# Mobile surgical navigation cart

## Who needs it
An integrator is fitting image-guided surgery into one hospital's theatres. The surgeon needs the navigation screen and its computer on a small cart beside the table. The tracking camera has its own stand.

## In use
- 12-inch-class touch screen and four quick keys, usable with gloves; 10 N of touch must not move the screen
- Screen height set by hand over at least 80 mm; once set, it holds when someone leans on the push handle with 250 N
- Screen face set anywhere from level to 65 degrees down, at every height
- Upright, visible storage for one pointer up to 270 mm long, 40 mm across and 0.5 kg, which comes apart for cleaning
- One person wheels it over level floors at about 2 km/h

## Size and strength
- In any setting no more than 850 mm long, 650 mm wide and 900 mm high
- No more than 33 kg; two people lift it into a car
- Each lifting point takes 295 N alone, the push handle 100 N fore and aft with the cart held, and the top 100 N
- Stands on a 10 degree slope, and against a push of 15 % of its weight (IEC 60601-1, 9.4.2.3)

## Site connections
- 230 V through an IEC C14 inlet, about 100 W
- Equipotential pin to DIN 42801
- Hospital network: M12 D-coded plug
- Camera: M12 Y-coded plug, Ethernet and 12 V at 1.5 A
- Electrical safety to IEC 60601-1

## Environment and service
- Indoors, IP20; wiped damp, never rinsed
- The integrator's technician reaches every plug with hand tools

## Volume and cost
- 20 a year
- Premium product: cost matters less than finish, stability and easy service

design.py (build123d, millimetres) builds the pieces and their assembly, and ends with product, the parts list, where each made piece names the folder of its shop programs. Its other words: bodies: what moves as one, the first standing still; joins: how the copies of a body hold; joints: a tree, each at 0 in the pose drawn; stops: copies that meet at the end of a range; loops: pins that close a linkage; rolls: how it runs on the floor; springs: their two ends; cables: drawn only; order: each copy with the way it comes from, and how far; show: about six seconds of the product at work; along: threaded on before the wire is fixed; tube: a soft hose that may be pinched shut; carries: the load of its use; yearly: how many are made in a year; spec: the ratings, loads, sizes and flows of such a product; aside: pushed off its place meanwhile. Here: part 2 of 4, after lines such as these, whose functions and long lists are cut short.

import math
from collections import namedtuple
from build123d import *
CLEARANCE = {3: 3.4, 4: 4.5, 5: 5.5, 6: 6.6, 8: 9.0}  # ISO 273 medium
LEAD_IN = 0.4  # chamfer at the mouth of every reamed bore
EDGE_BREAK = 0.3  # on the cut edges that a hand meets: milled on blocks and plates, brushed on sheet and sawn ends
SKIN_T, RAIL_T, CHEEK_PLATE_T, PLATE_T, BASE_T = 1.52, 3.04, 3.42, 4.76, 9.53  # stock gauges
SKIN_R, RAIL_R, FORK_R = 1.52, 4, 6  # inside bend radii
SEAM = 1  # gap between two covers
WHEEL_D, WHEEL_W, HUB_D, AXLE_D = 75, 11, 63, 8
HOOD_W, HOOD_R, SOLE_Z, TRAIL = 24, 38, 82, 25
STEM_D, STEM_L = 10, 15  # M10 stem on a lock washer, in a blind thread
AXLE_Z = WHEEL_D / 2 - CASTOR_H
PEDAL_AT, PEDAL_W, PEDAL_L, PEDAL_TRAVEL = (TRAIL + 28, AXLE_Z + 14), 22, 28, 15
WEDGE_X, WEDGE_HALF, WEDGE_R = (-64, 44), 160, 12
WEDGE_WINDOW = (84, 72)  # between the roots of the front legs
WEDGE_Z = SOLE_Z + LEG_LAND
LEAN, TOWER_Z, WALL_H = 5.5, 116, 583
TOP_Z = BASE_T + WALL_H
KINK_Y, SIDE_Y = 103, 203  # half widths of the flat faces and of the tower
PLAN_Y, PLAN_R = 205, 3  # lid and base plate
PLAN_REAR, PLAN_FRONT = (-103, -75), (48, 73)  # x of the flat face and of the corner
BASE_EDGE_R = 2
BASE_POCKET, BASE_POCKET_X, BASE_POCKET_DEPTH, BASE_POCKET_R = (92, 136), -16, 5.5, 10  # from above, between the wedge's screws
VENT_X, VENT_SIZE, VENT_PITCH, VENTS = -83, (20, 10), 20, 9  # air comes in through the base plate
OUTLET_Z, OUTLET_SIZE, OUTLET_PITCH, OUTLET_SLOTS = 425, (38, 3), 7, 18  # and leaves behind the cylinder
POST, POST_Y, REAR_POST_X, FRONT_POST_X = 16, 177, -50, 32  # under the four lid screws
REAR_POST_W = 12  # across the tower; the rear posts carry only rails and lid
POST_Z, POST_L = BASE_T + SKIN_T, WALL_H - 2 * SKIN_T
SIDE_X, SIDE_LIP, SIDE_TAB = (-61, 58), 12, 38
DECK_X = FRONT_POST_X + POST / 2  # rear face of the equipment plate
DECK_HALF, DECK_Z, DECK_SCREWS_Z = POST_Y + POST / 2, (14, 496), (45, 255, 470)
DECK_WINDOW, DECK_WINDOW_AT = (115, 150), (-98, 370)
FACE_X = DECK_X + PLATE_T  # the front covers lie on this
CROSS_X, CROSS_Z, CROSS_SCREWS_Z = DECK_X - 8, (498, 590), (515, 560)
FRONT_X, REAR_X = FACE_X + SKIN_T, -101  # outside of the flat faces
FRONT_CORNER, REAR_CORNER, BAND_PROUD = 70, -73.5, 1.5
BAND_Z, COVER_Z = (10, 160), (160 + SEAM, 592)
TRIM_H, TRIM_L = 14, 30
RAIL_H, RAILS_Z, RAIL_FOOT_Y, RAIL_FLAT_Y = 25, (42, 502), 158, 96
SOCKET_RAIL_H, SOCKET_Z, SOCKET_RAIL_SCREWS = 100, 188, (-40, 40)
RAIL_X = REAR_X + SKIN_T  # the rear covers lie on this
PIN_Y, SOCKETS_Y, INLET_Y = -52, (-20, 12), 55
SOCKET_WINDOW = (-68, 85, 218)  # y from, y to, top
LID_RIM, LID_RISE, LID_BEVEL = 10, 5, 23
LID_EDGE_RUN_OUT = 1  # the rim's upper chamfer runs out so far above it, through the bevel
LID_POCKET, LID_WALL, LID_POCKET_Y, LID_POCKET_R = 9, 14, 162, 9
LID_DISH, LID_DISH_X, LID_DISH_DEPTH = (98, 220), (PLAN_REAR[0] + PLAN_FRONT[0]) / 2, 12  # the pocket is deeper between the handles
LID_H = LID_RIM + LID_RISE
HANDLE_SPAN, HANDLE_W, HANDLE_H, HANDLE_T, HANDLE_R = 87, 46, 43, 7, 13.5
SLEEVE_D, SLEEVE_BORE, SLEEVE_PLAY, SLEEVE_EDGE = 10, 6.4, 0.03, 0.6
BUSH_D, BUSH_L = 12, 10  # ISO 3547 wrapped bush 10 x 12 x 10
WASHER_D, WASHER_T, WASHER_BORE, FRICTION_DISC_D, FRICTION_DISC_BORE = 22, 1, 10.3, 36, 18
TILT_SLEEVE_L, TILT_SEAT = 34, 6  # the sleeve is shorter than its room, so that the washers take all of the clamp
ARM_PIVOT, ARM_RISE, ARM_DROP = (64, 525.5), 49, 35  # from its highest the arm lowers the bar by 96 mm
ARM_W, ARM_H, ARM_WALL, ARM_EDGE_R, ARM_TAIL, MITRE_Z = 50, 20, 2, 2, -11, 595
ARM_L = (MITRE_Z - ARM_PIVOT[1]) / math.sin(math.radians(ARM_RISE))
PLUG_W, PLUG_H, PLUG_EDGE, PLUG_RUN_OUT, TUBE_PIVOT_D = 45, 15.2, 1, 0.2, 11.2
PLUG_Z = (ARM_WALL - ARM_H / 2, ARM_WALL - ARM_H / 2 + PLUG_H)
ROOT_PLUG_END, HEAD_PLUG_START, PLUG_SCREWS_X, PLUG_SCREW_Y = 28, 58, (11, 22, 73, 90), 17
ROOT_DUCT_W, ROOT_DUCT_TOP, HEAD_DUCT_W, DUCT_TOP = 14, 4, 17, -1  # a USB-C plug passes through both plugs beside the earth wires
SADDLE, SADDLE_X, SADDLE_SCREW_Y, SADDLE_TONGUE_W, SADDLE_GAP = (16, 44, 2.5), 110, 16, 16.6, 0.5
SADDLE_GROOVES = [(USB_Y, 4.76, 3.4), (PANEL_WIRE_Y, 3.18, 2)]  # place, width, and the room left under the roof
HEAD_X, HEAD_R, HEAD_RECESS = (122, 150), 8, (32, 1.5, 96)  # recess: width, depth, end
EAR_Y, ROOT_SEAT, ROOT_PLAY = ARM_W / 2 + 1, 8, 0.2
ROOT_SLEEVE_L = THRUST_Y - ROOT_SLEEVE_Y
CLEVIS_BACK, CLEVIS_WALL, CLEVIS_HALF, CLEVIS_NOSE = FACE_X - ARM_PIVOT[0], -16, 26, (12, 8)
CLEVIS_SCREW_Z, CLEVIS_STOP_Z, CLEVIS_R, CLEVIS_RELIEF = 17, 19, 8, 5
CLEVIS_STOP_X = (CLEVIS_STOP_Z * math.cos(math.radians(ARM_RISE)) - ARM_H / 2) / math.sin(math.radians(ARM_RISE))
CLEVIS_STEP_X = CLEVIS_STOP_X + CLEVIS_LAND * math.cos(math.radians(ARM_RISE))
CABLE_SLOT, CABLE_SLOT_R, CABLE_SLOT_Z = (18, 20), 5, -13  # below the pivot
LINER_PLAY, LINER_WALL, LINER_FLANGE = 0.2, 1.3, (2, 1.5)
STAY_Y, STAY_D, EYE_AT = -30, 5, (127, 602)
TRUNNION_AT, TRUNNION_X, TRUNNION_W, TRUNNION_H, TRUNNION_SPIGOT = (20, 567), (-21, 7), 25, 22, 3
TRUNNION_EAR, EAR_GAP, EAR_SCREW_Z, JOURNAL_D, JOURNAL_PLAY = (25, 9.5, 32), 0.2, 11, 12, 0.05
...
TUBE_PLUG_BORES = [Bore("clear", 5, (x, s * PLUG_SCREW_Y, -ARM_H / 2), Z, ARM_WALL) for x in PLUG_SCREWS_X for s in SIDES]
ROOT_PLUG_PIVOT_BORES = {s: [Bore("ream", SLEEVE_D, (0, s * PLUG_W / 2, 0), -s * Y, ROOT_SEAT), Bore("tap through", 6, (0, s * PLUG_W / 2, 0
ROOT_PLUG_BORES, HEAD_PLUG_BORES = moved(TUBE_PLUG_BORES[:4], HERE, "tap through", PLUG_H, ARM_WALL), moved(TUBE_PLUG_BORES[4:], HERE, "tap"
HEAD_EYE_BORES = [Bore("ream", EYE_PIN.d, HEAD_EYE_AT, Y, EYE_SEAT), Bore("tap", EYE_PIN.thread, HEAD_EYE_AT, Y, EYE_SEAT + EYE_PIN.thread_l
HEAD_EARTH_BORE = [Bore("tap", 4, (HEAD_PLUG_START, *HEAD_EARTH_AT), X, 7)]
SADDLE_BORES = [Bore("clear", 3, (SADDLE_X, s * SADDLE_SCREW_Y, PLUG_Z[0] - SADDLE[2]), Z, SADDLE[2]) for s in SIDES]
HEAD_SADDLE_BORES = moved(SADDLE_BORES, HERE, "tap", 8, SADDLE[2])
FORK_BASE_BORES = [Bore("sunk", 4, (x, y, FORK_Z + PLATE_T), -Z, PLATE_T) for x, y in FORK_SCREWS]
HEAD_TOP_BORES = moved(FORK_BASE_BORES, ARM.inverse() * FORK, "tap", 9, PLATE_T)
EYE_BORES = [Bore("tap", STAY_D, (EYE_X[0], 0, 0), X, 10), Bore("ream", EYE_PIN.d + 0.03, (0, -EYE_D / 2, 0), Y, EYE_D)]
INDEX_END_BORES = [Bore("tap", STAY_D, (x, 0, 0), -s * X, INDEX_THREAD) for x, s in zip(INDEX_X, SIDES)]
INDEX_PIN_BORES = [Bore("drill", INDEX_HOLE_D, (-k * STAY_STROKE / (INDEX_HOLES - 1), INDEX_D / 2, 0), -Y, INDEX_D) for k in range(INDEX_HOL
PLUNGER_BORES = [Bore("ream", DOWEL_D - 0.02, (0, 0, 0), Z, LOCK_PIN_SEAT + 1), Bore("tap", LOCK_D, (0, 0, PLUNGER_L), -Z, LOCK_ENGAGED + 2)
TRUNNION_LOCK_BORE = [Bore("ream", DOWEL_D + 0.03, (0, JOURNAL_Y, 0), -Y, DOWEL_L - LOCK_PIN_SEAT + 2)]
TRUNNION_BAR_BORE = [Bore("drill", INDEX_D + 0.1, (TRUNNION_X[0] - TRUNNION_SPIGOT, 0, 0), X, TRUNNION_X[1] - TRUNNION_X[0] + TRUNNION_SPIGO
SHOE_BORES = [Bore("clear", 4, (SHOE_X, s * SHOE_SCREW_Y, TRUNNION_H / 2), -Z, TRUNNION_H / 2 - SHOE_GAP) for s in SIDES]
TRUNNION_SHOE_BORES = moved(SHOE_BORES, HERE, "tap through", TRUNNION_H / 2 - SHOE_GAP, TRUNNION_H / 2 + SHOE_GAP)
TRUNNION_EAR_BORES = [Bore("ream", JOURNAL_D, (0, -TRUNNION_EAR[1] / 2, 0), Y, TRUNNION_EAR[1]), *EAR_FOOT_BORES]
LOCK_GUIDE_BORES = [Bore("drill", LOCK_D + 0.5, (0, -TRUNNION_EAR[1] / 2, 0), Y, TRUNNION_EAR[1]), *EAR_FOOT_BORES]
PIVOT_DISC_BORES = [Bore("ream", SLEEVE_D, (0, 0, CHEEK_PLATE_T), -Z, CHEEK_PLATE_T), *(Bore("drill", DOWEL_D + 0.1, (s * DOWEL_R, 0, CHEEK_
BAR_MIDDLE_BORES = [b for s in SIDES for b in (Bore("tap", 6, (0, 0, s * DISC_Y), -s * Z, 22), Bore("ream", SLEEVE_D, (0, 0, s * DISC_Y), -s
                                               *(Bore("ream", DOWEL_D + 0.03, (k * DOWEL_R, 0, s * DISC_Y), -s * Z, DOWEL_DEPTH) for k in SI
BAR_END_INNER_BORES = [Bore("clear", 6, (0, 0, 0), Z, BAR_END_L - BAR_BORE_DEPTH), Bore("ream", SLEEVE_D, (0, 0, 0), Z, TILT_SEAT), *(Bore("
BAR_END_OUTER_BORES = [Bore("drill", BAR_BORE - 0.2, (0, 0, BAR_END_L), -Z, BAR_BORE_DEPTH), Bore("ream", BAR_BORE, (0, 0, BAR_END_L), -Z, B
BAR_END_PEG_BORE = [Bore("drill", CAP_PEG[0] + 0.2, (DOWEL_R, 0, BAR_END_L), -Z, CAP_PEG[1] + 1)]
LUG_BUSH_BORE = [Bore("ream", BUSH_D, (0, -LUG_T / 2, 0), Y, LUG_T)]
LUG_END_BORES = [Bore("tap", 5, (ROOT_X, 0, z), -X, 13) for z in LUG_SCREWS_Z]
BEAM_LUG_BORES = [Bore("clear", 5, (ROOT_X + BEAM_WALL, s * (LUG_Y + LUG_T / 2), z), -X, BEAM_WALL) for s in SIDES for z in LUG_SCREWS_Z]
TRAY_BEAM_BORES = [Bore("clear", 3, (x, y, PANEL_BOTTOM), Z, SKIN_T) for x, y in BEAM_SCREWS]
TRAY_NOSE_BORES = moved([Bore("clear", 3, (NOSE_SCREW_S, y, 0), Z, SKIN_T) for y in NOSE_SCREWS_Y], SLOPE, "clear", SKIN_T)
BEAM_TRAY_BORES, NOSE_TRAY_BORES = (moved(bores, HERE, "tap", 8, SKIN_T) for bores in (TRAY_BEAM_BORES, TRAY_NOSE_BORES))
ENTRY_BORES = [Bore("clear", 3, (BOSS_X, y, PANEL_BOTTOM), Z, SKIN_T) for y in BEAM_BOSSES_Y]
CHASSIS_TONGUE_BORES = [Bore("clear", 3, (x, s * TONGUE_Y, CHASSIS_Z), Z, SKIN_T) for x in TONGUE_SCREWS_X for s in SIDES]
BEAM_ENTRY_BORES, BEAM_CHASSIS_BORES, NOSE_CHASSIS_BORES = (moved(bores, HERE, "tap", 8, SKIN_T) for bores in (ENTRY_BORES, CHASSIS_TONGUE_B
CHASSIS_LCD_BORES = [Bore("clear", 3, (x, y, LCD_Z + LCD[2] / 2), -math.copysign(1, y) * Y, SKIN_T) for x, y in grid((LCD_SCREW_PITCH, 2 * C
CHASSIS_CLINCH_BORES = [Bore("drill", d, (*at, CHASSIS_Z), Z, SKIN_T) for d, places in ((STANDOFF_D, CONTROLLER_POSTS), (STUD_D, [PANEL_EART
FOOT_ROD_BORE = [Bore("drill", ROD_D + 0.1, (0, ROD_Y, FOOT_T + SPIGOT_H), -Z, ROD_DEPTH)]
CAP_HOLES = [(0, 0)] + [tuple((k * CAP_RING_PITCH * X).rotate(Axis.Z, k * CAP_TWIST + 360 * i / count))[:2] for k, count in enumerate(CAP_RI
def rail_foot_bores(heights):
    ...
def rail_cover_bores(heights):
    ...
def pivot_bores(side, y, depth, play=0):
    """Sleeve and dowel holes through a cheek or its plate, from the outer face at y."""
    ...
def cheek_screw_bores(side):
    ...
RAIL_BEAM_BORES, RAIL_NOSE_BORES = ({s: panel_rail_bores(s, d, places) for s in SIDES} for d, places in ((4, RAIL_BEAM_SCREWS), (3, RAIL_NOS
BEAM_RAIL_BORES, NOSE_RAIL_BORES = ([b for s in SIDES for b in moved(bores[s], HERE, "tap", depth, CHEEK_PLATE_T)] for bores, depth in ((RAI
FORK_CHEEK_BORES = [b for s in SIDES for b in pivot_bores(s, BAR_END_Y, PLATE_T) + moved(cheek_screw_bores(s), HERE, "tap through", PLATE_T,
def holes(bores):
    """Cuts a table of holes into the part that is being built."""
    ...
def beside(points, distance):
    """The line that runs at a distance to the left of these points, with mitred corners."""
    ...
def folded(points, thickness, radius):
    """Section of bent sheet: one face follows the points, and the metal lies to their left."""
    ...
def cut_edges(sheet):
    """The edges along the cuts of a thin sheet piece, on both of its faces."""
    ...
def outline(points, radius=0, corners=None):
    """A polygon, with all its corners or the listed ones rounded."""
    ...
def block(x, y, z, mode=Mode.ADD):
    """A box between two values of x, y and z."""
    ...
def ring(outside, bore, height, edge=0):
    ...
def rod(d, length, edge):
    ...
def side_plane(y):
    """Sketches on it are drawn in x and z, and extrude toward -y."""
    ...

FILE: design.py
def make_leg_wedge():
    """Level underneath for the legs, sloping on top for the tower's lean."""
    with BuildPart() as part:
        with BuildSketch():
            with Locations((sum(WEDGE_X) / 2, 0)):
                RectangleRounded(WEDGE_X[1] - WEDGE_X[0], 2 * WEDGE_HALF, WEDGE_R)
                RectangleRounded(*WEDGE_WINDOW, WEDGE_R, mode=Mode.SUBTRACT)
        extrude(amount=2 * (TOWER_Z - WEDGE_Z))
        split(bisect_by=Plane(WEDGE.inverse() * TOWER), keep=Keep.BOTTOM)
        chamfer(part.edges().filter_by(Axis.Z, reverse=True), EDGE_BREAK)
        holes(WEDGE_LEG_BORES + WEDGE_TOP_BORES)
    return part.part


def plan(inset=0):
    """Corners of the tower's plan, a shallow chevron, anticlockwise."""
    half = [(PLAN_FRONT[0], KINK_Y), (PLAN_FRONT[1], PLAN_Y), (PLAN_REAR[1], PLAN_Y), (PLAN_REAR[0], KINK_Y)]
    corners = half + [(x, -y) for x, y in half[::-1]]
    return beside([corners[-1], *corners, corners[0]], inset)[1:-1]


def plan_outline():
    with BuildSketch() as shape:
        Polygon(*plan(), align=None)
        fillet(shape.vertices().filter_by(lambda v: abs(v.Y) > KINK_Y + 1), PLAN_R)
        fillet(shape.vertices().filter_by(lambda v: abs(v.Y) < KINK_Y + 1), 4 * PLAN_R)
    return shape.sketch


def make_base_plate():
    with BuildPart() as part:
        extrude(plan_outline(), amount=BASE_T)
        fillet(part.edges().group_by(Axis.Z)[-1], BASE_EDGE_R)
        with BuildSketch():
            with Locations((VENT_X, 0)), GridLocations(0, VENT_PITCH, 1, VENTS):
                SlotOverall(*VENT_SIZE)
        extrude(amount=BASE_T, mode=Mode.SUBTRACT)
        chamfer(part.edges().group_by(Axis.Z)[0], EDGE_BREAK)
        with BuildSketch(Plane.XY.offset(BASE_T)):
            with Locations((BASE_POCKET_X, 0)):
                RectangleRounded(*BASE_POCKET, BASE_POCKET_R)
        extrude(amount=-BASE_POCKET_DEPTH, mode=Mode.SUBTRACT)
        holes(BASE_WEDGE_BORES + BASE_POST_BORES)
    return part.part


# ------------------------------------------------------------------ frame


def post(width, bores):
    with BuildPart() as part:
        Box(POST, width, POST_L, align=LOW)
        holes(POST_END_BORES + bores)
    return part.part


def make_front_post():
    return post(POST, FRONT_POST_BORES)


def make_rear_post():
    return post(REAR_POST_W, REAR_POST_BORES)


def side_panel(bores=()):
    """Part of the frame: a shallow tray, outside at y = 0, whose end tabs are clamped under and over the posts."""
    bend, high = SKIN_R + SKIN_T, WALL_H / 2
    with BuildPart() as part:
        lips = folded([(SIDE_X[0], SIDE_LIP), (SIDE_X[0], 0), (SIDE_X[1], 0), (SIDE_X[1], SIDE_LIP)], SKIN_T, SKIN_R)
        extrude(lips, amount=high - bend, both=True)
        tabs = folded([(SIDE_TAB, high), (0, high), (0, -high), (SIDE_TAB, -high)], SKIN_T, SKIN_R)
        extrude(Plane.YZ.offset(SIDE_X[0] + bend) * tabs, amount=SIDE_X[1] - SIDE_X[0] - 2 * bend, dir=X)
        holes([Bore("clear", 6, (x, SIDE_Y - POST_Y, s * high), -s * Z, SKIN_T) for x in (REAR_POST_X, FRONT_POST_X) for s in SIDES])
        holes(bores)
    return part.part


def make_side_panel():
    return side_panel()


def make_far_side_panel():
    """It stands the other way up, and lets the lock's spindle out."""
    return side_panel([Bore("drill", GROMMET[0], (TRUNNION_AT[0], 0, BASE_T + WALL_H / 2 - TRUNNION_AT[1]), Y, SKIN_T)])


def make_equipment_plate():
    """Shear web of the frame, carrier and heat spreader of the electrics."""
    with BuildPart() as part:
        block((DECK_X, FACE_X), (-DECK_HALF, DECK_HALF), DECK_Z)
        fillet(part.edges().filter_by(Axis.X), 3)
        with BuildSketch(Plane.YZ.offset(DECK_X)):
            with Locations(DECK_WINDOW_AT):
                RectangleRounded(*DECK_WINDOW, 12)
        extrude(amount=PLATE_T, mode=Mode.SUBTRACT)
        holes(DECK_BORES)
    return part.part


def cable_slot(x, z, length):
    with BuildSketch(Plane.YZ.offset(x)) as slot:
        with Locations((0, z)):
            RectangleRounded(*CABLE_SLOT, CABLE_SLOT_R)
    extrude(slot.sketch, amount=length, mode=Mode.SUBTRACT)


def make_crossmember():
    """Carries the arm's clevis in front and the stay's trunnion behind; rebated for the posts."""
    with BuildPart() as part:
        block((CROSS_X, FACE_X), (-DECK_HALF, DECK_HALF), CROSS_Z)
        for s in SIDES:
            block((CROSS_X, DECK_X), (s * (POST_Y - POST / 2 - 0.2), s * DECK_HALF), CROSS_Z, Mode.SUBTRACT)
        cable_slot(CROSS_X, ARM_PIVOT[1] + CABLE_SLOT_Z, FACE_X - CROSS_X)
        with BuildSketch(Plane.YZ.offset(CROSS_X)):
            with Locations((STAY_Y, TOP_Z)):
                SlotOverall(2 * (TOP_Z - STAY_SLOT_Z), STAY_SLOT_W, rotation=90)
        extrude(amount=FACE_X - CROSS_X, mode=Mode.SUBTRACT)
        holes(CROSS_BORES)
    return part.part


def rail_section():
    foot = REAR_POST_X - POST / 2 - RAIL_T
    half = [(foot, DECK_HALF), (foot, RAIL_FOOT_Y), (RAIL_X, RAIL_FLAT_Y)]
    return folded(half + [(x, -y) for x, y in half[::-1]], RAIL_T, RAIL_R)


def make_rear_rail():
    with BuildPart() as part:
        extrude(rail_section(), amount=RAIL_H / 2, both=True)
        holes(rail_foot_bores([0]) + rail_cover_bores([0]))
    return part.part


def make_socket_rail():
    with BuildPart() as part:
        extrude(rail_section(), amount=SOCKET_RAIL_H / 2, both=True)
        with BuildSketch(Plane.YZ.offset(RAIL_X)):
            with Locations((INLET_Y, 0)):
                RectangleRounded(*INLET_CUT, 2)
            with Locations(*[(y, 0) for y in SOCKETS_Y]):
                Circle(SOCKET_HOLE / 2)
            with Locations((PIN_Y, 0)):
                Circle(CLEARANCE[6] / 2)
        extrude(amount=RAIL_T, mode=Mode.SUBTRACT)
        holes(rail_foot_bores(SOCKET_RAIL_SCREWS) + rail_cover_bores(SOCKET_RAIL_SCREWS) + INLET_BORES + RAIL_EARTH_BORES)
    return part.part


# ------------------------------------------------------------------ covers, lid and handles


def front_line(proud):
    half = [(FRONT_X, KINK_Y), (FRONT_CORNER + proud, SIDE_Y + proud), (SIDE_X[1] + SEAM, SIDE_Y + proud)]
    return [(x, -y) for x, y in half[::-1]] + half


def rear_line(proud):
    half = [(SIDE_X[0] - SEAM, SIDE_Y + proud), (REAR_CORNER - proud, SIDE_Y + proud), (REAR_X, KINK_Y)]
    return half + [(x, -y) for x, y in half[::-1]]


def shell(line, heights):
    extrude(Plane.XY.offset(heights[0]) * folded(line, SKIN_T, SKIN_R), amount=heights[1] - heights[0], dir=Z)


def make_front_band(brushed=True):
    with BuildPart() as part:
        shell(front_line(BAND_PROUD), BAND_Z)
        if brushed:
            chamfer(cut_edges(part), EDGE_BREAK)
        holes(FRONT_BAND_BORES)
    return part.part


def make_rear_band(brushed=True):
    with BuildPart() as part:
        shell(rear_line(BAND_PROUD), BAND_Z)
        if brushed:
            chamfer(cut_edges(part), EDGE_BREAK)
        holes(REAR_BAND_BORES)
    return part.part


def make_front_cover(brushed=True):
    with BuildPart() as part:
        shell(front_line(0), COVER_Z)
        with BuildSketch(Plane.YZ.offset(FACE_X)):  # open at the top, so that it slides down and off with the arm in place
            with Locations((0, ARM_PIVOT[1] - CLEVIS_HALF - SEAM)):
                RectangleRounded(2 * (EAR_Y + BUSH_L + SEAM), 4 * CLEVIS_HALF, 1.5, align=(Align.CENTER, Align.MIN))
        extrude(amount=SKIN_T, mode=Mode.SUBTRACT)
        if brushed:
            chamfer(cut_edges(part), EDGE_BREAK)
        holes(FRONT_COVER_BORES)
    return part.part


def make_rear_cover(brushed=True):
    with BuildPart() as part:
        shell(rear_line(0), COVER_Z)
        with BuildSketch(Plane.YZ.offset(REAR_X)):  # notch round the sockets
            with Locations((sum(SOCKET_WINDOW[:2]) / 2, COVER_Z[0])):
                RectangleRounded(SOCKET_WINDOW[1] - SOCKET_WINDOW[0], 2 * (SOCKET_WINDOW[2] - COVER_Z[0]), 5)
            with Locations((0, OUTLET_Z)), GridLocations(0, OUTLET_PITCH, 1, OUTLET_SLOTS):
                SlotOverall(*OUTLET_SIZE)
        extrude(amount=SKIN_T, mode=Mode.SUBTRACT)
        if brushed:
            chamfer(cut_edges(part), EDGE_BREAK)
        holes(REAR_COVER_BORES + CRADLE_BORES)
    return part.part


def make_corner_trim():
    """Wraps the front cover's corner under the lid; drawn for the far side."""
    kink, corner, end = (Vector(p) for p in front_line(0)[-3:])
    start = corner + (kink - corner).normalized() * TRIM_L
    with BuildPart() as part:
        extrude(folded([end, corner, start], SKIN_T, SKIN_R + SKIN_T), amount=TRIM_H / 2, both=True)
    return part.part


def make_lid():
    with BuildPart() as blank:  # the outline, with both edges of the rim broken
        extrude(plan_outline(), amount=LID_RIM + LID_EDGE_RUN_OUT)
        chamfer(blank.edges().group_by(Axis.Z)[0], EDGE_BREAK)
        chamfer(blank.edges().group_by(Axis.Z)[-1], EDGE_BREAK + LID_EDGE_RUN_OUT)
        extrude(outline(plan(PLAN_R)), amount=LID_H, dir=Z)
    with BuildPart() as part:
        with BuildSketch(Plane.XY.offset(LID_RIM)):
            Polygon(*plan(), align=None)
        with BuildSketch(Plane.XY.offset(LID_H)):
            Polygon(*plan(LID_BEVEL), align=None)
        loft(ruled=True)
        extrude(outline(plan()), amount=LID_RIM, dir=Z)
        add(blank.part, mode=Mode.INTERSECT)
        with BuildSketch() as pocket:
            Polygon(*plan(LID_WALL), align=None)
            Rectangle(2 * PLAN_Y, 2 * LID_POCKET_Y, mode=Mode.INTERSECT)
            fillet(pocket.vertices(), LID_POCKET_R)
        extrude(amount=LID_POCKET, mode=Mode.SUBTRACT)
        with BuildSketch():
            with Locations((LID_DISH_X, 0)):
                RectangleRounded(*LID_DISH, LID_POCKET_R)
        extrude(amount=LID_DISH_DEPTH, mode=Mode.SUBTRACT)
        holes(LID_POST_BORES + LID_HANDLE_BORES)
    return part.part


def make_handle():
    with BuildPart() as part:
        with BuildSketch(Plane.XZ):
            RectangleRounded(HANDLE_SPAN, 2 * HANDLE_H, HANDLE_R)
            RectangleRounded(HANDLE_SPAN - 2 * HANDLE_T, 2 * (HANDLE_H - HANDLE_T), HANDLE_R - HANDLE_T, mode=Mode.SUBTRACT)
            Rectangle(HANDLE_SPAN, HANDLE_H, align=(Align.CENTER, Align.MAX), mode=Mode.SUBTRACT)
        extrude(amount=HANDLE_W / 2, both=True)
        holes(HANDLE_BORES)
    return part.part


# ------------------------------------------------------------------ arm and stay


def make_clevis():
    """Two bushed ears; the step between them stops the raised arm."""
    nose = [(CLEVIS_STOP_X + 5, CLEVIS_HALF), CLEVIS_NOSE]
    profile = [(CLEVIS_BACK, -CLEVIS_HALF), *[(x, -z) for x, z in nose], *nose[::-1], (CLEVIS_BACK, CLEVIS_HALF)]
    with BuildPart() as part:
        extrude(Plane.XZ * outline(profile, CLEVIS_R, (1, 2, 3, 4)), amount=EAR_Y + BUSH_L, both=True)
        block((CLEVIS_STEP_X, CLEVIS_NOSE[0]), (-EAR_Y, EAR_Y), (-CLEVIS_HALF, CLEVIS_HALF), Mode.SUBTRACT)
        with Locations(Rot(0, -ARM_RISE, 0)):
            block((0, CLEVIS_HALF), (-EAR_Y, EAR_Y), (0, ARM_H / 2), Mode.SUBTRACT)
        with BuildSketch(Plane.YZ.offset(CLEVIS_WALL)):
            with Locations((0, CLEVIS_STOP_Z)):
                RectangleRounded(2 * EAR_Y, 3 * CLEVIS_HALF, CLEVIS_RELIEF, align=(Align.CENTER, Align.MAX))
                with Locations(*[(s * (EAR_Y - CLEVIS_RELIEF), -2) for s in SIDES]):  # corners relieved for the tube's edges
                    Circle(CLEVIS_RELIEF)
                with Locations((0, -2)):
                    Rectangle(2 * EAR_Y, CLEVIS_HALF, align=(Align.CENTER, Align.MAX))
        extrude(amount=CLEVIS_HALF, mode=Mode.SUBTRACT)
        cable_slot(CLEVIS_BACK, CABLE_SLOT_Z, CLEVIS_WALL - CLEVIS_BACK)
        holes(CLEVIS_BUSH_BORES + CLEVIS_BACK_BORES)
    return part.part


def make_cable_bush():
    """Lines the cable slot of crossmember and clevis."""
    def slot(grown):
        return CABLE_SLOT[0] + 2 * grown, CABLE_SLOT[1] + 2 * grown, CABLE_SLOT_R + grown
    length, (rim, flange) = ARM_PIVOT[0] + CLEVIS_WALL - CROSS_X, LINER_FLANGE
    with BuildPart() as part:
        with BuildSketch():
            RectangleRounded(*slot(-LINER_PLAY))
        extrude(amount=length)
        with BuildSketch():
            RectangleRounded(*slot(rim))
        extrude(amount=-flange)
        with BuildSketch():
            RectangleRounded(*slot(-LINER_PLAY - LINER_WALL))
        extrude(amount=length, both=True, mode=Mode.SUBTRACT)
    return part.part


MITRE = Plane(TOWER_IN_ARM * Pos(0, 0, MITRE_Z))


def make_arm_tube():
    with BuildPart() as part:
        with BuildSketch(Plane.YZ.offset(ARM_TAIL)):
            RectangleRounded(ARM_W, ARM_H, ARM_EDGE_R)
            Rectangle(ARM_W - 2 * ARM_WALL, ARM_H - 2 * ARM_WALL, mode=Mode.SUBTRACT)
        extrude(amount=ARM_L - ARM_TAIL + ARM_H)
        split(bisect_by=MITRE, keep=Keep.BOTTOM)
        holes(TUBE_PIVOT_BORES + TUBE_PLUG_BORES)
    return part.part

def make_root_plug():
    with BuildPart() as part:
        with BuildSketch(Plane.XY.offset(PLUG_Z[0])) as plug:
            with Locations((ARM_TAIL, 0)):
                Rectangle(ROOT_PLUG_END - ARM_TAIL, PLUG_W, align=(Align.MIN, Align.CENTER))
            chamfer(plug.vertices().group_by(Axis.X)[-1], 2 * PLUG_EDGE)
        extrude(amount=PLUG_H)
        chamfer(part.edges().filter_by(Plane.XY), PLUG_EDGE)
        block((ARM_TAIL, ROOT_PLUG_END), (-ROOT_DUCT_W / 2, ROOT_DUCT_W / 2), (PLUG_Z[0], ROOT_DUCT_TOP), Mode.SUBTRACT)
        holes(ROOT_PLUG_PIVOT_BORES[-1] + ROOT_PLUG_PIVOT_BORES[1] + ROOT_PLUG_BORES)
    return part.part


def head_profile():
    """Side view of the head: a plug along the tube that turns upright under the fork."""
    def on_face(x, z):
        corner = point(TOWER_IN_ARM, x, 0, 0)
        return corner.X + (z - corner.Z) * math.tan(math.radians(ARM_RISE)), z
    top = [point(TOWER_IN_ARM, x, 0, TILT_AXIS[1] + FORK_Z) for x in HEAD_X[::-1]]
    low, high = PLUG_Z
    corners = [(HEAD_PLUG_START, low + 1), (HEAD_PLUG_START + 1, low), on_face(HEAD_X[1], low), *[(p.X, p.Z) for p in top], on_face(HEAD_X[0], high), (HEAD_PLUG_START + 1, high), (HEAD_PLUG_START, high - 1)]
    return outline(corners, HEAD_R, (2, 5))


def plug_edge_end(z):
    """Where a long edge of the head's plug meets the shoulder."""
    return ARM_L - z / math.tan(math.radians(ARM_RISE))


def plug_chamfers():
    """Chamfers the four long edges of the head's plug; each runs out in the shoulder."""
    reach = PLUG_EDGE + PLUG_RUN_OUT
    for z, out in zip(PLUG_Z, SIDES):
        with BuildSketch(Plane.XY.offset(z + out * reach)) as groove:
            with Locations(*[((HEAD_PLUG_START - reach + plug_edge_end(z)) / 2, s * (PLUG_W / 2 + PLUG_RUN_OUT)) for s in SIDES]):
                SlotCenterToCenter(plug_edge_end(z) - HEAD_PLUG_START + reach, 4 * reach)
        extrude(groove.sketch, amount=2 * reach - 0.1, dir=-out * Z, taper=45, mode=Mode.SUBTRACT)


def make_arm_head():
    with BuildPart() as part:
        extrude(Plane.XZ * head_profile(), amount=ARM_W / 2, both=True)
        split(bisect_by=MITRE, keep=Keep.TOP)
        extrude(Plane.XZ * head_profile(), amount=PLUG_W / 2, both=True)
        plug_chamfers()
        block((HEAD_PLUG_START, 2 * ARM_L), (-HEAD_DUCT_W / 2, HEAD_DUCT_W / 2), (-PLUG_H, DUCT_TOP), Mode.SUBTRACT)
        with BuildSketch(Plane.XY.offset(PLUG_Z[1] - HEAD_RECESS[1])):  # the recess between its two ears
            with Locations((HEAD_RECESS[2], 0)):
                RectangleRounded(HEAD_RECESS[0] / 2, HEAD_RECESS[0], 3.5, align=(Align.MAX, Align.CENTER))
        extrude(amount=PLUG_H, mode=Mode.SUBTRACT)
        holes(HEAD_PLUG_BORES + HEAD_EYE_BORES + HEAD_TOP_BORES + HEAD_EARTH_BORE + HEAD_SADDLE_BORES)
    return part.part


def make_cable_saddle():
    with BuildPart() as part:
        with BuildSketch(Plane.XY.offset(PLUG_Z[0])):
            with Locations((SADDLE_X, 0)):
                RectangleRounded(*SADDLE[:2], 3)
        extrude(amount=-SADDLE[2])
        with BuildSketch(Plane.YZ.offset(SADDLE_X)):
            with Locations((0, PLUG_Z[0])):
                Rectangle(SADDLE_TONGUE_W, DUCT_TOP - SADDLE_GAP - PLUG_Z[0], align=(Align.CENTER, Align.MIN))
            for y, width, room in SADDLE_GROOVES:
                with Locations((y, DUCT_TOP)):
                    SlotOverall(2 * room, width, rotation=90, mode=Mode.SUBTRACT)
        extrude(amount=SADDLE[0] / 2, both=True)
        holes(SADDLE_BORES)
    return part.part


def make_root_sleeve():
    return ring(SLEEVE_D - SLEEVE_PLAY, SLEEVE_BORE, ROOT_SLEEVE_L, SLEEVE_EDGE)


def make_tilt_sleeve():
    return ring(SLEEVE_D - SLEEVE_PLAY, SLEEVE_BORE, TILT_SLEEVE_L, SLEEVE_EDGE)


def make_friction_washer():
    return ring(WASHER_D, WASHER_BORE, WASHER_T)


def make_stay_rod():
    """Threaded M5 at both ends, for the eye and for the index bar."""
    return rod(STAY_D, STAY_L, STAY_END)


def make_index_bar():
    """Slides in the trunnion. Jam nuts on the rod keep its holes in line with the lock's pin."""
    with BuildPart() as part:
        with Locations(facing((INDEX_X[0], 0, 0), X)):
            Cylinder(INDEX_D / 2, INDEX_X[1] - INDEX_X[0], align=LOW)
        chamfer(part.edges().filter_by(GeomType.CIRCLE), INDEX_EDGE)
        holes(INDEX_END_BORES + INDEX_PIN_BORES)
    return part.part


def make_stop_buffer():
    return ring(STOP_D, INDEX_D + 0.4, BUFFER_T)


def make_stop_washer():
    return ring(STOP_D, CLEARANCE[STAY_D], CHEEK_PLATE_T)


def make_stay_eye():
    with BuildPart() as part:
        with Locations(facing((EYE_X[0], 0, 0), X)):
            Cylinder(EYE_D / 2, EYE_X[1] - EYE_X[0], align=LOW)
        chamfer(part.edges().filter_by(GeomType.CIRCLE), 1)
        holes(EYE_BORES)
    return part.part


def make_trunnion():
    """Swings with the stay on two journals; its spigot centres the spring, and a slot across it lays the index bar bare for the shoe."""
    across, slot = (-TRUNNION_W / 2, TRUNNION_W / 2), (SHOE_L + SHOE_PLAY) / 2
    with BuildPart() as part:
        with Locations(facing((0, 0, 0), Y)):
            Cylinder((JOURNAL_D - JOURNAL_PLAY) / 2, 2 * JOURNAL_Y)
        chamfer(part.edges().filter_by(GeomType.CIRCLE), LEAD_IN)
        block(TRUNNION_X, across, (-TRUNNION_H / 2, TRUNNION_H / 2))
        with Locations(facing((TRUNNION_X[0], 0, 0), -X)):
            Cylinder(GUIDE_D / 2, TRUNNION_SPIGOT, align=LOW)
        block((SHOE_X - slot, SHOE_X + slot), across, (-SHOE_GAP, TRUNNION_H / 2), Mode.SUBTRACT)
        holes(TRUNNION_BAR_BORE + TRUNNION_LOCK_BORE + TRUNNION_SHOE_BORES)
    return part.part


def make_lock_plunger():
    """Holds the pin and guides the spring; its flange stops on the trunnion's ear, and its tail on the lock's guide."""
    with BuildPart() as part:
        Cylinder(PLUNGER_D / 2, PLUNGER_L, align=LOW)
        chamfer(part.edges().sort_by(Axis.Z)[-1], PLUNGER_EDGE)
        Cylinder(PLUNGER_FLANGE[0] / 2, PLUNGER_FLANGE[1], align=LOW)
        holes(PLUNGER_BORES)
    return part.part


def make_lock_spring():
    return ring(LOCK_COIL_D, LOCK_COIL_D - 2 * LOCK_COIL_WIRE, LOCK_COIL_FITTED)


def make_lock_spindle():
    """Threaded M6 at both ends, for the plunger and for the knob."""
    return rod(LOCK_D, LOCK_L, LOCK_END)


def make_friction_shoe():
    with BuildPart() as part:
        block((SHOE_X - SHOE_L / 2, SHOE_X + SHOE_L / 2), (-SHOE_W / 2, SHOE_W / 2), (SHOE_GAP, TRUNNION_H / 2))
        with Locations(facing((SHOE_X, 0, 0), X)):
            Cylinder(INDEX_D / 2, SHOE_L, mode=Mode.SUBTRACT)
        holes(SHOE_BORES)
    return part.part


def ear_block(bores):
    with BuildPart() as part:
        with Locations((CROSS_X - TRUNNION_AT[0], 0, 0)):
            Box(*TRUNNION_EAR, align=(Align.MAX, Align.CENTER, Align.CENTER))
        holes(bores)
    return part.part


def make_trunnion_ear():
    return ear_block(TRUNNION_EAR_BORES)


def make_lock_guide():
    """Guides the spindle and seats the lock's spring."""
    return ear_block(LOCK_GUIDE_BORES)


def make_balance_spring():
    return ring(COIL_D, COIL_D - 2 * COIL_WIRE, COIL_FITTED)


def make_spring_guide():
    """Seats and guides the spring."""
    with BuildPart() as part:
        Cylinder(GUIDE_D / 2, GUIDE_L, align=LOW)
        chamfer(part.edges().sort_by(Axis.Z)[0], 0.8)
        with Locations((0, 0, GUIDE_L)):
            Cylinder(GUIDE_FLANGE[0] / 2, GUIDE_FLANGE[1], align=LOW)
        with Locations((0, 0, GUIDE_FLOOR)):
            Cylinder(GUIDE_CUP / 2, GUIDE_L + GUIDE_FLANGE[1], align=LOW, mode=Mode.SUBTRACT)
        Hole(GUIDE_BORE / 2)
    return part.part


# ------------------------------------------------------------------ fork and bar


def cheek_outline():
    corners = [(FORK_X[0], FORK_Z), (FORK_X[1], FORK_Z), (FORK_X[1], CHEEK_FOOT_Z), *CHEEK_TOP, (FORK_X[0], CHEEK_FOOT_Z)]
    return outline(corners, CHEEK_R, (3, 4, 5, 6))


def make_fork():
    flat = FORK_FLAT_Y + PLATE_T / 2 * math.tan(math.radians(22.5))
    half = [(flat, FORK_Z), (BAR_END_Y, FORK_Z + BAR_END_Y - flat), (BAR_END_Y, BAR_H)]
    with BuildPart() as part:
        extrude(Plane.YZ * folded([(-y, z) for y, z in half[::-1]] + half, PLATE_T, FORK_R), amount=-FORK_X[0], both=True)
        extrude(Plane.XZ * cheek_outline(), amount=BAR_END_Y, both=True, mode=Mode.INTERSECT)
        holes(FORK_BASE_BORES + FORK_CHEEK_BORES)
    return part.part


def cheek_plate(side):
    """The wear face of the tilt friction, inside each cheek."""
    with BuildPart() as part:
        extrude(side_plane(side * CHEEK_PLATE_Y) * cheek_outline(), amount=CHEEK_PLATE_T, dir=side * Y)
        split(bisect_by=Plane.XY.offset(CHEEK_PLATE_Z))
        split(bisect_by=Plane.YZ.offset(CHEEK_SCREWS[0][0] - 10))
        holes(pivot_bores(side, CHEEK_Y, CHEEK_PLATE_T, CHEEK_PLATE_PLAY) + cheek_screw_bores(side))
    return part.part


def make_near_cheek_plate():
    return cheek_plate(-1)


def make_far_cheek_plate():
    return cheek_plate(1)


def make_pivot_disc():
    with BuildPart() as part:
        Cylinder(PIVOT_DISC_D / 2, CHEEK_PLATE_T, align=LOW)
        holes(PIVOT_DISC_BORES)
    return part.part


def make_friction_disc():
    with BuildPart() as part:
        Cylinder(FRICTION_DISC_D / 2, WASHER_T, align=LOW)
        Hole(FRICTION_DISC_BORE / 2)
        with PolarLocations(DOWEL_R, 2):
            Hole(DOWEL_D / 2 + 0.15)
    return part.part


def bar_section():
    """An oval of four arcs."""
    tip, centre = 3.5, BAR_H / 2 - 3.5
    flank = (centre**2 + BAR_T**2 / 4 - tip**2) / (BAR_T - 2 * tip)
    joint = Vector(centre, 0) + Vector(centre, flank - BAR_T / 2).normalized() * tip
    with BuildSketch() as section:
        with BuildLine():
            for s in SIDES:
                ThreePointArc((joint.X, s * joint.Y), (0, s * BAR_T / 2), (-joint.X, s * joint.Y))
                ThreePointArc((s * joint.X, joint.Y), (s * BAR_H / 2, 0), (s * joint.X, -joint.Y))
        make_face()
    return section.sketch


def make_bar_middle():
    with BuildPart() as part:
        extrude(bar_section(), amount=BAR_MIDDLE_L / 2, both=True)
        holes(BAR_MIDDLE_BORES)
    return part.part


def make_bar_end():
    with BuildPart() as part:
        extrude(bar_section(), amount=BAR_END_L, dir=Z)
        holes(BAR_END_INNER_BORES + BAR_END_OUTER_BORES + BAR_END_PEG_BORE)
    return part.part


def make_bar_cap():
    with BuildPart() as part:
        Cylinder(BAR_BORE / 2 - 0.1, BAR_CAP_SPIGOT, align=HIGH)
        chamfer(part.edges().sort_by(Axis.Z)[0], 0.6)
        with BuildSketch(Plane.XY.offset(CAP_RING_Z)):
            Circle(BAR_BORE / 2)
            Circle(CAP_GROOVE[0] / 2, mode=Mode.SUBTRACT)
        extrude(amount=CAP_GROOVE[1] / 2, both=True, mode=Mode.SUBTRACT)
        with Locations((DOWEL_R, 0)):
            Cylinder(CAP_PEG[0] / 2, CAP_PEG[1], align=HIGH)
        extrude(bar_section(), amount=BAR_CAP_T, dir=Z)
        fillet(part.edges().group_by(Axis.Z)[-1], BAR_CAP_R)
    return part.part


# ------------------------------------------------------------------ panel

STOP_SLOT_W = DOWEL_D + 0.9
STOP_SLOT_PLAY = math.degrees((STOP_SLOT_W - DOWEL_D) / 2 / DOWEL_R)


def make_lug():
    """Turns on the tilt sleeve; two dowels meet the ends of its curved slots as both stops."""
    first = 90 - BAR_LEAN + PANEL_DROP + TILT_RANGE[0] + STOP_SLOT_PLAY
    sweep_angle = TILT_RANGE[1] - TILT_RANGE[0] - 2 * STOP_SLOT_PLAY
    with BuildPart() as part:
        with BuildSketch(Plane.XZ):
            with BuildLine():
                eye = CenterArc((0, 0), LUG_R, 90, 180)
                Polyline(eye @ 1, (ROOT_X, LUG_Z[0]), (ROOT_X, LUG_Z[1]), eye @ 0)
            make_face()
            for start in (first, first + 180):
                SlotArc(Edge.make_circle(DOWEL_R, start_angle=start, end_angle=start + sweep_angle), STOP_SLOT_W, mode=Mode.SUBTRACT)
        extrude(amount=LUG_T / 2, both=True)
        holes(LUG_BUSH_BORE + LUG_END_BORES)
    return part.part


def key_seats(keys):
    """A pocket from below for each key's board, an oval recess from above for its pad, and a smaller window between them."""
    with BuildSketch(Plane.XY.offset(KEY_Z)) as pockets:
        with Locations(*keys):
            RectangleRounded(*KEY_POCKET, KEY_POCKET_R)
    extrude(pockets.sketch, amount=PANEL_BOTTOM - KEY_Z, mode=Mode.SUBTRACT)
    for (width, length), floor in ((KEY_STEM, KEY_Z), (KEY, PANEL_TOP - KEY_HEAD_T)):
        with BuildSketch(Plane.XY.offset(floor)) as ovals:
            with Locations(*keys):
                SlotOverall(length + KEY_PLAY, width + KEY_PLAY, rotation=90)
        extrude(ovals.sketch, amount=PANEL_TOP - floor, mode=Mode.SUBTRACT)


def make_root_beam():
    """Root wall and bezel in one: it takes the lugs and the glass, the chassis on two ribs, and the rails on its solid ends."""
    end = GLASS_X[0] + LEDGE
    profile = [(ROOT_X, FLOOR_Z), (end, FLOOR_Z), (end, LEDGE_Z), (GLASS_X[0], LEDGE_Z), (GLASS_X[0], PANEL_TOP), (ROOT_X, PANEL_TOP)]
    with BuildPart() as part:
        extrude(Plane.XZ * outline(profile, PANEL_EDGE_R, (5,)), amount=FRAME_HALF, both=True)
        with BuildSketch(Plane.XY.offset(FLOOR_Z)) as room:
            with Locations((ROOT_X + BEAM_WALL, 0)):
                Rectangle(ROOT_X, 2 * BEAM_ROOM_Y, align=(Align.MIN, Align.CENTER))
            with Locations(*[(ROOT_X, s * y) for y in BEAM_BOSSES_Y for s in SIDES]):
                Rectangle(*BEAM_BOSS, align=(Align.MIN, Align.CENTER), mode=Mode.SUBTRACT)
            fillet(room.vertices().group_by(Axis.X)[0], BEAM_R)
        extrude(amount=BEAM_ROOF_Z - FLOOR_Z, mode=Mode.SUBTRACT)
        for s in SIDES:
            block((BOSS_X, end), (s * TONGUE_Y - BEAM_BOSS[1] / 2, s * TONGUE_Y + BEAM_BOSS[1] / 2), (CHASSIS_TOP, BEAM_ROOF_Z))
        key_seats(KEYS[:2])
        holes(BEAM_LUG_BORES + BEAM_TRAY_BORES + BEAM_ENTRY_BORES + BEAM_CHASSIS_BORES + BEAM_RAIL_BORES)
    return part.part


def nose_corners(rear, half):
    corner = TIP_X + (CORNER_X - TIP_X) * (half - TIP_HALF) / (INNER_HALF - TIP_HALF)
    side = [(rear, half), (corner, half), (TIP_X, TIP_HALF)]
    return [(x, -y) for x, y in side] + side[::-1]


def make_nose():
    rear = GLASS_X[1] - LEDGE
    with BuildPart() as part:
        extrude(Plane.XY.offset(PANEL_TOP) * outline(nose_corners(rear, FRAME_HALF)), amount=PANEL_TOP - PANEL_BOTTOM, dir=-Z)
        split(bisect_by=Plane(SLOPE).offset(SKIN_T))
        block((rear, GLASS_X[1]), (-PANEL_HALF, PANEL_HALF), (LEDGE_Z, PANEL_TOP), Mode.SUBTRACT)
        chamfer(part.faces().filter_by(Plane(SLOPE)).edges(), EDGE_BREAK)
        key_seats(KEYS[2:])
        with BuildSketch(Plane.XY.offset(PANEL_TOP)):
            with Locations(NAME_RECESS_AT):
                RectangleRounded(*NAME_RECESS, NAME_RECESS_R)
        extrude(amount=-NAME_RECESS_DEPTH, mode=Mode.SUBTRACT)
        chamfer(part.edges().group_by(Axis.Z)[-1], EDGE_BREAK)
        with BuildSketch(Plane.XY.offset(LEDGE_Z)):
            with Locations(*[(NOSE_POCKET_AT[0], s * NOSE_POCKET_AT[1]) for s in SIDES]):
                RectangleRounded(*NOSE_POCKET, NOSE_POCKET_R)
        extrude(amount=PANEL_BOTTOM - LEDGE_Z, mode=Mode.SUBTRACT)
        for s in SIDES:
            y = s * (NOSE_KEYS[1] - KEY_PLUG_X)
            block((rear, NOSE_KEYS[0]), (y - KEY_NOTCH[0] / 2, y + KEY_NOTCH[0] / 2), (PANEL_BOTTOM, KEY_NOTCH[1]), Mode.SUBTRACT)
            block((rear, NOSE_POCKET_AT[0]), (s * TONGUE_Y - TONGUE_W / 2 - TONGUE_PLAY, s * TONGUE_Y + TONGUE_W / 2 + TONGUE_PLAY), (PANEL_BOTTOM, CHASSIS_TOP), Mode.SUBTRACT)
        holes(NOSE_TRAY_BORES + NOSE_CHASSIS_BORES + NOSE_RAIL_BORES)
    return part.part


def panel_side(clear=0):
    """Side view of the panel, notched for the glass; its sloping edge lies so far above the flap's outside."""
    slope, foot = math.tan(math.radians(NOSE_SLOPE)), FLOOR_Z + SKIN_R
    corners = [(ROOT_X, foot), (KINK_X + (foot - PANEL_BOTTOM - clear) / slope, foot), (CORNER_X, PANEL_BOTTOM + clear + (CORNER_X - KINK_X) * slope),
               (CORNER_X, PANEL_TOP), (GLASS_X[1], PANEL_TOP), (GLASS_X[1], LEDGE_Z), (GLASS_X[0], LEDGE_Z), (GLASS_X[0], PANEL_TOP), (ROOT_X, PANEL_TOP)]
    return outline(corners, PANEL_EDGE_R, (8,))


def panel_rail(side):
    """Carries the nose and the glass from the root beam, so that the tray is only a cover."""
    with BuildPart() as part:
        extrude(side_plane(side * FRAME_HALF) * panel_side(SKIN_T + 0.3), amount=CHEEK_PLATE_T, dir=side * Y)
        holes(RAIL_BEAM_BORES[side] + RAIL_NOSE_BORES[side])
    return part.part


def make_near_panel_rail():
    return panel_rail(-1)


def make_far_panel_rail():
    return panel_rail(1)


def make_panel_tray(brushed=True):
    """Floor, two side walls and the flap that rises under the nose; a plain cover, which carries nothing and lays all sockets bare."""
    slope = math.radians(NOSE_SLOPE)
    flap_root = point(SLOPE, LEDGE, 0, 0)
    with BuildPart() as part:
        channel = folded([(-PANEL_HALF, 0), (-PANEL_HALF, PANEL_BOTTOM), (PANEL_HALF, PANEL_BOTTOM), (PANEL_HALF, 0)], SKIN_T, SKIN_R)
        extrude(Plane.YZ.offset(ROOT_X) * channel, amount=TRAY_BEND_END - ROOT_X, dir=X)
        extrude(Plane.XZ * folded([(TRAY_BEND_END, PANEL_BOTTOM), (KINK_X, PANEL_BOTTOM), (flap_root.X, flap_root.Z)], SKIN_T, SKIN_R), amount=FLAP_HALF, both=True)
        for s in SIDES:
            block((TRAY_BEND_END, TRAY_BEND_END + TRAY_RELIEF[0]), (s * (PANEL_HALF - TRAY_RELIEF[1]), s * PANEL_HALF), (PANEL_BOTTOM, FLOOR_Z), Mode.SUBTRACT)
            extrude(side_plane(s * PANEL_HALF) * panel_side(), amount=SKIN_T, dir=-s * Y)
        with BuildSketch(Plane(SLOPE)):
            Polygon(*[((x - KINK_X) / math.cos(slope), y) for x, y in nose_corners(flap_root.X, FLAP_HALF)], align=None)
        extrude(amount=SKIN_T)
        with BuildSketch(Plane.XY.offset(PANEL_BOTTOM)):
            with Locations((ROOT_X, GLAND_AT[1])):
                RectangleRounded(2 * (ENTRY[0] + ENTRY_PLAY), ENTRY[1] + 2 * ENTRY_PLAY, 3 + ENTRY_PLAY)
        extrude(amount=SKIN_T, mode=Mode.SUBTRACT)
        if brushed:
            chamfer([edge for edge in cut_edges(part) if not math.isclose(edge.center().X, TRAY_BEND_END)], EDGE_BREAK)  # it runs out in the bends' reliefs
        holes(TRAY_BEAM_BORES + TRAY_NOSE_BORES)
    return part.part


def make_entry_plate():
    """Lies flush in the tray's notch."""
    with BuildPart() as part:
        with BuildSketch(Plane.XY.offset(PANEL_BOTTOM)) as plate:
            with Locations((ROOT_X, GLAND_AT[1])):
                Rectangle(*ENTRY, align=(Align.MIN, Align.CENTER))
            fillet(plate.vertices().group_by(Axis.X)[-1], 3)
            with Locations(GLAND_AT):
                Circle(GLAND_HOLE / 2, mode=Mode.SUBTRACT)
        extrude(amount=SKIN_T)
        holes(ENTRY_BORES)
    return part.part


def make_lcd_chassis():
    """Its two flanges hold the LCD by the rim, clear of the floor."""
    top = LCD_Z + LCD[2]
    with BuildPart() as part:
        channel = folded([(-CHASSIS_HALF, top), (-CHASSIS_HALF, CHASSIS_Z), (CHASSIS_HALF, CHASSIS_Z), (CHASSIS_HALF, top)], SKIN_T, SKIN_R)
        extrude(Plane.YZ.offset(CHASSIS_X[0]) * channel, amount=CHASSIS_X[1] - CHASSIS_X[0], dir=X)
        with BuildSketch(Plane.XY.offset(CHASSIS_Z)):
            with Locations(*[(sum(TONGUE_SCREWS_X) / 2, s * TONGUE_Y) for s in SIDES]):
                RectangleRounded(TONGUE_SCREWS_X[1] - TONGUE_SCREWS_X[0] + 2 * TONGUE_END, TONGUE_W, 3)
        extrude(amount=SKIN_T)
        with BuildSketch(Plane.XY.offset(CHASSIS_Z)):
            with Locations((CHASSIS_WINDOW_X, 0)):
                RectangleRounded(*CHASSIS_WINDOW, 10)
        extrude(amount=SKIN_T, mode=Mode.SUBTRACT)
        holes(CHASSIS_TONGUE_BORES + CHASSIS_LCD_BORES + CHASSIS_CLINCH_BORES)
    return part.part


def make_glass_tape():
    """A frame of adhesive foam that bonds the glass to root beam, rails and nose."""
    length = GLASS_X[1] - GLASS_X[0] - 2 * GLASS_PLAY
    with BuildPart() as part:
        with BuildSketch():
            Rectangle(length, 2 * INNER_HALF)
            RectangleRounded(length - 2 * (LEDGE - GLASS_PLAY), 2 * (INNER_HALF - TAPE_SIDE), 3, mode=Mode.SUBTRACT)
        extrude(amount=TAPE_T)
    return part.part


def make_key_pad():
    stem = PANEL_TOP - KEY_HEAD_T - KEY_Z
    with BuildPart() as part:
        with BuildSketch():
            SlotOverall(KEY_STEM[1], KEY_STEM[0], rotation=90)
        extrude(amount=stem)
        with BuildSketch(Plane.XY.offset(stem)):
            SlotOverall(KEY[1], KEY[0], rotation=90)
        extrude(amount=KEY_HEAD_T)
    return part.part


def make_key_board():
    with BuildPart() as part:
        with BuildSketch():
            RectangleRounded(*KEY_BOARD[:2], 1)
        extrude(amount=KEY_BOARD[2])
    return part.part


def make_power_board():
    with BuildPart() as part:
        with BuildSketch():
            RectangleRounded(*POWER_BOARD[:2], 2)
            with GridLocations(*POWER_BOARD_SCREWS, 2, 2):
                Circle(1.6, mode=Mode.SUBTRACT)
            for header, d, pegs in HEADER_PEGS:
                with Locations(header), Locations(*pegs):
                    Circle(d / 2, mode=Mode.SUBTRACT)
        extrude(amount=POWER_BOARD[2])
    return part.part

# ------------------------------------------------------------------ instrument cylinder


def cradle_plate(side):
    """A frame between the upright cylinder and the leaning rear cover."""
    def cover(z):
        return REAR_X / math.cos(math.radians(LEAN)) + (z + VESSEL_AT[1] - TOWER_Z) * math.tan(math.radians(LEAN)) - VESSEL_AT[0], z
    at_foot, at_collar = (math.sqrt(d**2 / 4 - CRADLE_Y**2) for d in (FOOT_D, COLLAR_D))
    (strip, tail), sill = CRADLE_WINDOW_X, CRADLE_SILL_Z[side]
    corners = [(at_foot, 0), (strip, 0), cover(CRADLE_HEEL_Z), cover(sill), (strip, sill), (strip, CRADLE_ARM_Z), (tail, CRADLE_ARM_Z), (tail, CRADLE_TAIL_Z),
               cover(CRADLE_TAIL_Z), cover(CRADLE_TOP), (at_collar, CRADLE_TOP), (at_collar, 2 * FOOT_T), (at_foot, FOOT_T)]
    with BuildPart() as part:
        extrude(Plane.XZ * outline(corners, 1.5, (4, 5, 6)), amount=RAIL_T / 2, both=True)
    return part.part


def make_near_cradle_plate():
    return cradle_plate("near")


def make_far_cradle_plate():
    return cradle_plate("far")


def make_cradle_block():
    with BuildPart() as part:
        Box(CRADLE_BLOCK[0], 2 * CRADLE_Y, CRADLE_BLOCK[1], align=(Align.MAX, Align.CENTER, Align.CENTER))
        holes(CRADLE_BLOCK_BORES)
    return part.part


def make_cradle_stiffener():
    """Spreads the cradle's load to the creases of the rear cover."""
    with BuildPart() as part:
        with BuildSketch(Plane.YZ):
            RectangleRounded(STIFFENER_L, CRADLE_BLOCK[1], 3)
        extrude(amount=PLATE_T)
        holes(STIFFENER_BORES)
    return part.part


def make_collar():
    return ring(COLLAR_D, COLLAR_BORE, COLLAR_Z[1] - COLLAR_Z[0])


def make_foot():
    with BuildPart() as part:
        Cylinder(SPIGOT_D / 2, FOOT_T + SPIGOT_H, align=LOW)
        chamfer(part.edges().sort_by(Axis.Z)[-1], 1)
        Cylinder(FOOT_D / 2, FOOT_T, align=LOW)
        chamfer(part.edges().sort_by(Axis.Z)[0], 1)
        holes(FOOT_ROD_BORE)
    return part.part


def make_guide_rod():
    with BuildPart() as part:
        Cylinder(ROD_D / 2, ROD_L, align=LOW)
    return part.part


def make_clear_tube():
    return ring(TUBE_D, TUBE_D - 2 * TUBE_WALL, TUBE_L)


def make_vented_cap():
    with BuildPart() as part:
        Cylinder(COLLAR_D / 2, CAP_H, align=LOW)
        fillet(part.edges().sort_by(Axis.Z)[-1], CAP_EDGE_R)
        Cylinder(COLLAR_BORE / 2, CAP_DEPTH, align=LOW, mode=Mode.SUBTRACT)
        with Locations((0, 0, CAP_H)):
            Cylinder(CAP_RECESS[0] / 2, CAP_RECESS[1], align=HIGH, mode=Mode.SUBTRACT)
        with BuildSketch(Plane.XY.offset(CAP_H)):
            with Locations((CAP_NOTCH_X, 0)):
                RectangleRounded(CAP_NOTCH[0], CAP_NOTCH[0], CAP_NOTCH[2], align=(Align.MIN, Align.CENTER))
        extrude(amount=-CAP_NOTCH[1], mode=Mode.SUBTRACT)
        with Locations(*CAP_HOLES):
            Cylinder(CAP_HOLE / 2, CAP_H, align=LOW, mode=Mode.SUBTRACT)
    return part.part


# ------------------------------------------------------------------ bought units


def make_castor_stem():
    with BuildPart() as part:
        Cylinder(STEM_D / 2, STEM_L, align=LOW)
        chamfer(part.edges().sort_by(Axis.Z)[-1], 1)
        with BuildSketch():
            RegularPolygon(8.5, 6, major_radius=False)
        extrude(amount=-3)
        Cylinder(STEM_D / 2, 32, align=HIGH)
    return part.part


def castor_hood(braked):
    with BuildPart() as part:
        with BuildSketch(Plane.XZ):
            with Locations((TRAIL, AXLE_Z)):
                Circle(HOOD_R)
                Rectangle(3 * HOOD_R, HOOD_R + 27, align=(Align.CENTER, Align.MAX), mode=Mode.SUBTRACT)
                Circle(HOOD_R - 4)
        extrude(amount=HOOD_W / 2, both=True)
        with Locations((0, 0, -3.1)):
            Cylinder(HOOD_W / 2 - 0.2, -AXLE_Z, align=HIGH)
        with Locations(facing((TRAIL, 0, AXLE_Z), Y)):
            Cylinder(AXLE_D / 2, HOOD_W + WHEEL_W + 4)
        Cylinder(STEM_D / 2 + 0.05, 32.1, align=HIGH, mode=Mode.SUBTRACT)
        if braked:
            block((PEDAL_AT[0] - 7, TRAIL + 2 * HOOD_R), (-5.2, 5.2), (PEDAL_AT[1] - 9, PEDAL_AT[1] + 9), Mode.SUBTRACT)
            with Locations(facing((PEDAL_AT[0], 0, PEDAL_AT[1]), Y)):
                Cylinder(2, HOOD_W - 1)
    return part.part


def make_braked_hood():
    return castor_hood(True)


def make_plain_hood():
    return castor_hood(False)


def make_brake_pedal():
    with BuildPart() as part:
        extrude(Plane.XZ * outline([(-5, -5), (10, -5), (PEDAL_L - 4, 3), (PEDAL_L - 4, 6), (-5, 5)], 1.4), amount=5, both=True)
        with BuildSketch(Plane.XY.offset(3)):
            with Locations((PEDAL_L, 0)):
                RectangleRounded(17, PEDAL_W, 3, align=(Align.MAX, Align.CENTER))
        extrude(amount=4)
        with Locations(facing((0, 0, 0), Y)):
            Hole(2.05)
    return part.part


def make_castor_hub():
    with BuildPart() as part:
        Cylinder(HUB_D / 2, WHEEL_W + 1, align=LOW)
        chamfer(part.edges().sort_by(Axis.Z)[-1], 0.9)
        Cylinder(AXLE_D / 2 + 0.05, WHEEL_W / 2 + 2, align=LOW, mode=Mode.SUBTRACT)
    return part.part


def make_castor_tread():
    with BuildPart() as part:
        Cylinder(WHEEL_D / 2, WHEEL_W, align=LOW)
        fillet(part.edges().filter_by(GeomType.CIRCLE), 3)
        Hole(HUB_D / 2)
    return part.part


def make_transformer():
    with BuildPart() as part:
        Cylinder(TRANSFORMER[0] / 2, TRANSFORMER[1], align=LOW)
        fillet(part.edges().filter_by(GeomType.CIRCLE), 8)
        with Locations((0, LEAD_BLOCK[2], TRANSFORMER[1])):
            Box(*LEAD_BLOCK[:2], 10)
        Cylinder(3, TRANSFORMER_THREAD, align=LOW, mode=Mode.SUBTRACT)
    return part.part


def terminal_y(k):
    return -SUPPLY[1] / 2 + 3 + (k + 0.5) * TERMINAL_PITCH


def make_power_supply():
    """Terminals from -y: L, N, earth, two minus, two plus."""
    length, width, height = SUPPLY
    edge = length / 2 - SUPPLY_STEP
    with BuildPart() as part:
        block((-length / 2, edge), (-width / 2, width / 2), (0, height))
        Box(length, width, 1.5, align=LOW)
        block((edge, length / 2 - 2), (terminal_y(-0.5), terminal_y(TERMINALS - 0.5)), (0, height - 13))
        with Locations(*[(edge + SUPPLY_STEP / 2 - 1, terminal_y(k - 0.5)) for k in range(TERMINALS + 1)]):
            Box(SUPPLY_STEP - 2, 1.5, height - 5, align=LOW)
        with Locations(*[(edge + SUPPLY_STEP / 2, terminal_y(k), height - 13) for k in range(TERMINALS)]):
            Cylinder(3.3, 2.5, align=LOW)
        with Locations((-SUPPLY_STEP / 2, 0, height)), GridLocations(12, 12, 11, 7):
            Box(7, 7, 2, mode=Mode.SUBTRACT)
        with GridLocations(*SUPPLY_SCREWS, 2, 2):
            Cylinder(1.5, 3, align=LOW, mode=Mode.SUBTRACT)
    return part.part


def make_terminal_cover():
    length, _, height = SUPPLY
    across = (terminal_y(-0.5), terminal_y(TERMINALS - 0.5))
    with BuildPart() as part:
        block((length / 2 - SUPPLY_STEP, length / 2), across, (height - 1.7, height - 0.5))
        block((length / 2 - 1.2, length / 2), across, (height - 7.5, height - 0.5))
    return part.part


def make_computer():
    """Fanless, with fins toward the rear and its four ports on top; built in the tower's frame."""
    (width, height, depth), (y, z) = COMPUTER, COMPUTER_AT
    ports = [(COMPUTER_PORT_X, port, z + height / 2) for port in COMPUTER_PORTS_Y]
    with BuildPart() as part:
        with Locations(on_deck(y, z)):
            Box(width, height, depth, align=LOW)
            Box(width + 2 * COMPUTER_FLANGE[0], height, COMPUTER_FLANGE[1], align=LOW)
            with Locations((0, 0, depth)), GridLocations(8, 0, 19, 1):
                Box(5, height, 10, align=HIGH, mode=Mode.SUBTRACT)
        with BuildSketch(Plane(facing(ports[0], Z, Y))):
            SlotOverall(USB_PLUG[0] - PORT_GRIP, USB_PLUG[1] - PORT_GRIP)
        extrude(amount=-USB_PLUG[2], mode=Mode.SUBTRACT)
        with Locations(ports[1]):
            Cylinder(DC_PLUG[0] / 2, DC_PLUG[1], align=HIGH, mode=Mode.SUBTRACT)
        with Locations(*[facing(port, Z, Y) for port in ports[2:]]):
            Box(LAN_PLUG[0] - PORT_GRIP, LAN_PLUG[1] - PORT_GRIP, LAN_PLUG[2], align=HIGH, mode=Mode.SUBTRACT)
        holes(moved(DECK_COMPUTER_BORES, HERE, "clear", COMPUTER_FLANGE[1], -COMPUTER_FLANGE[1]))
    return part.part
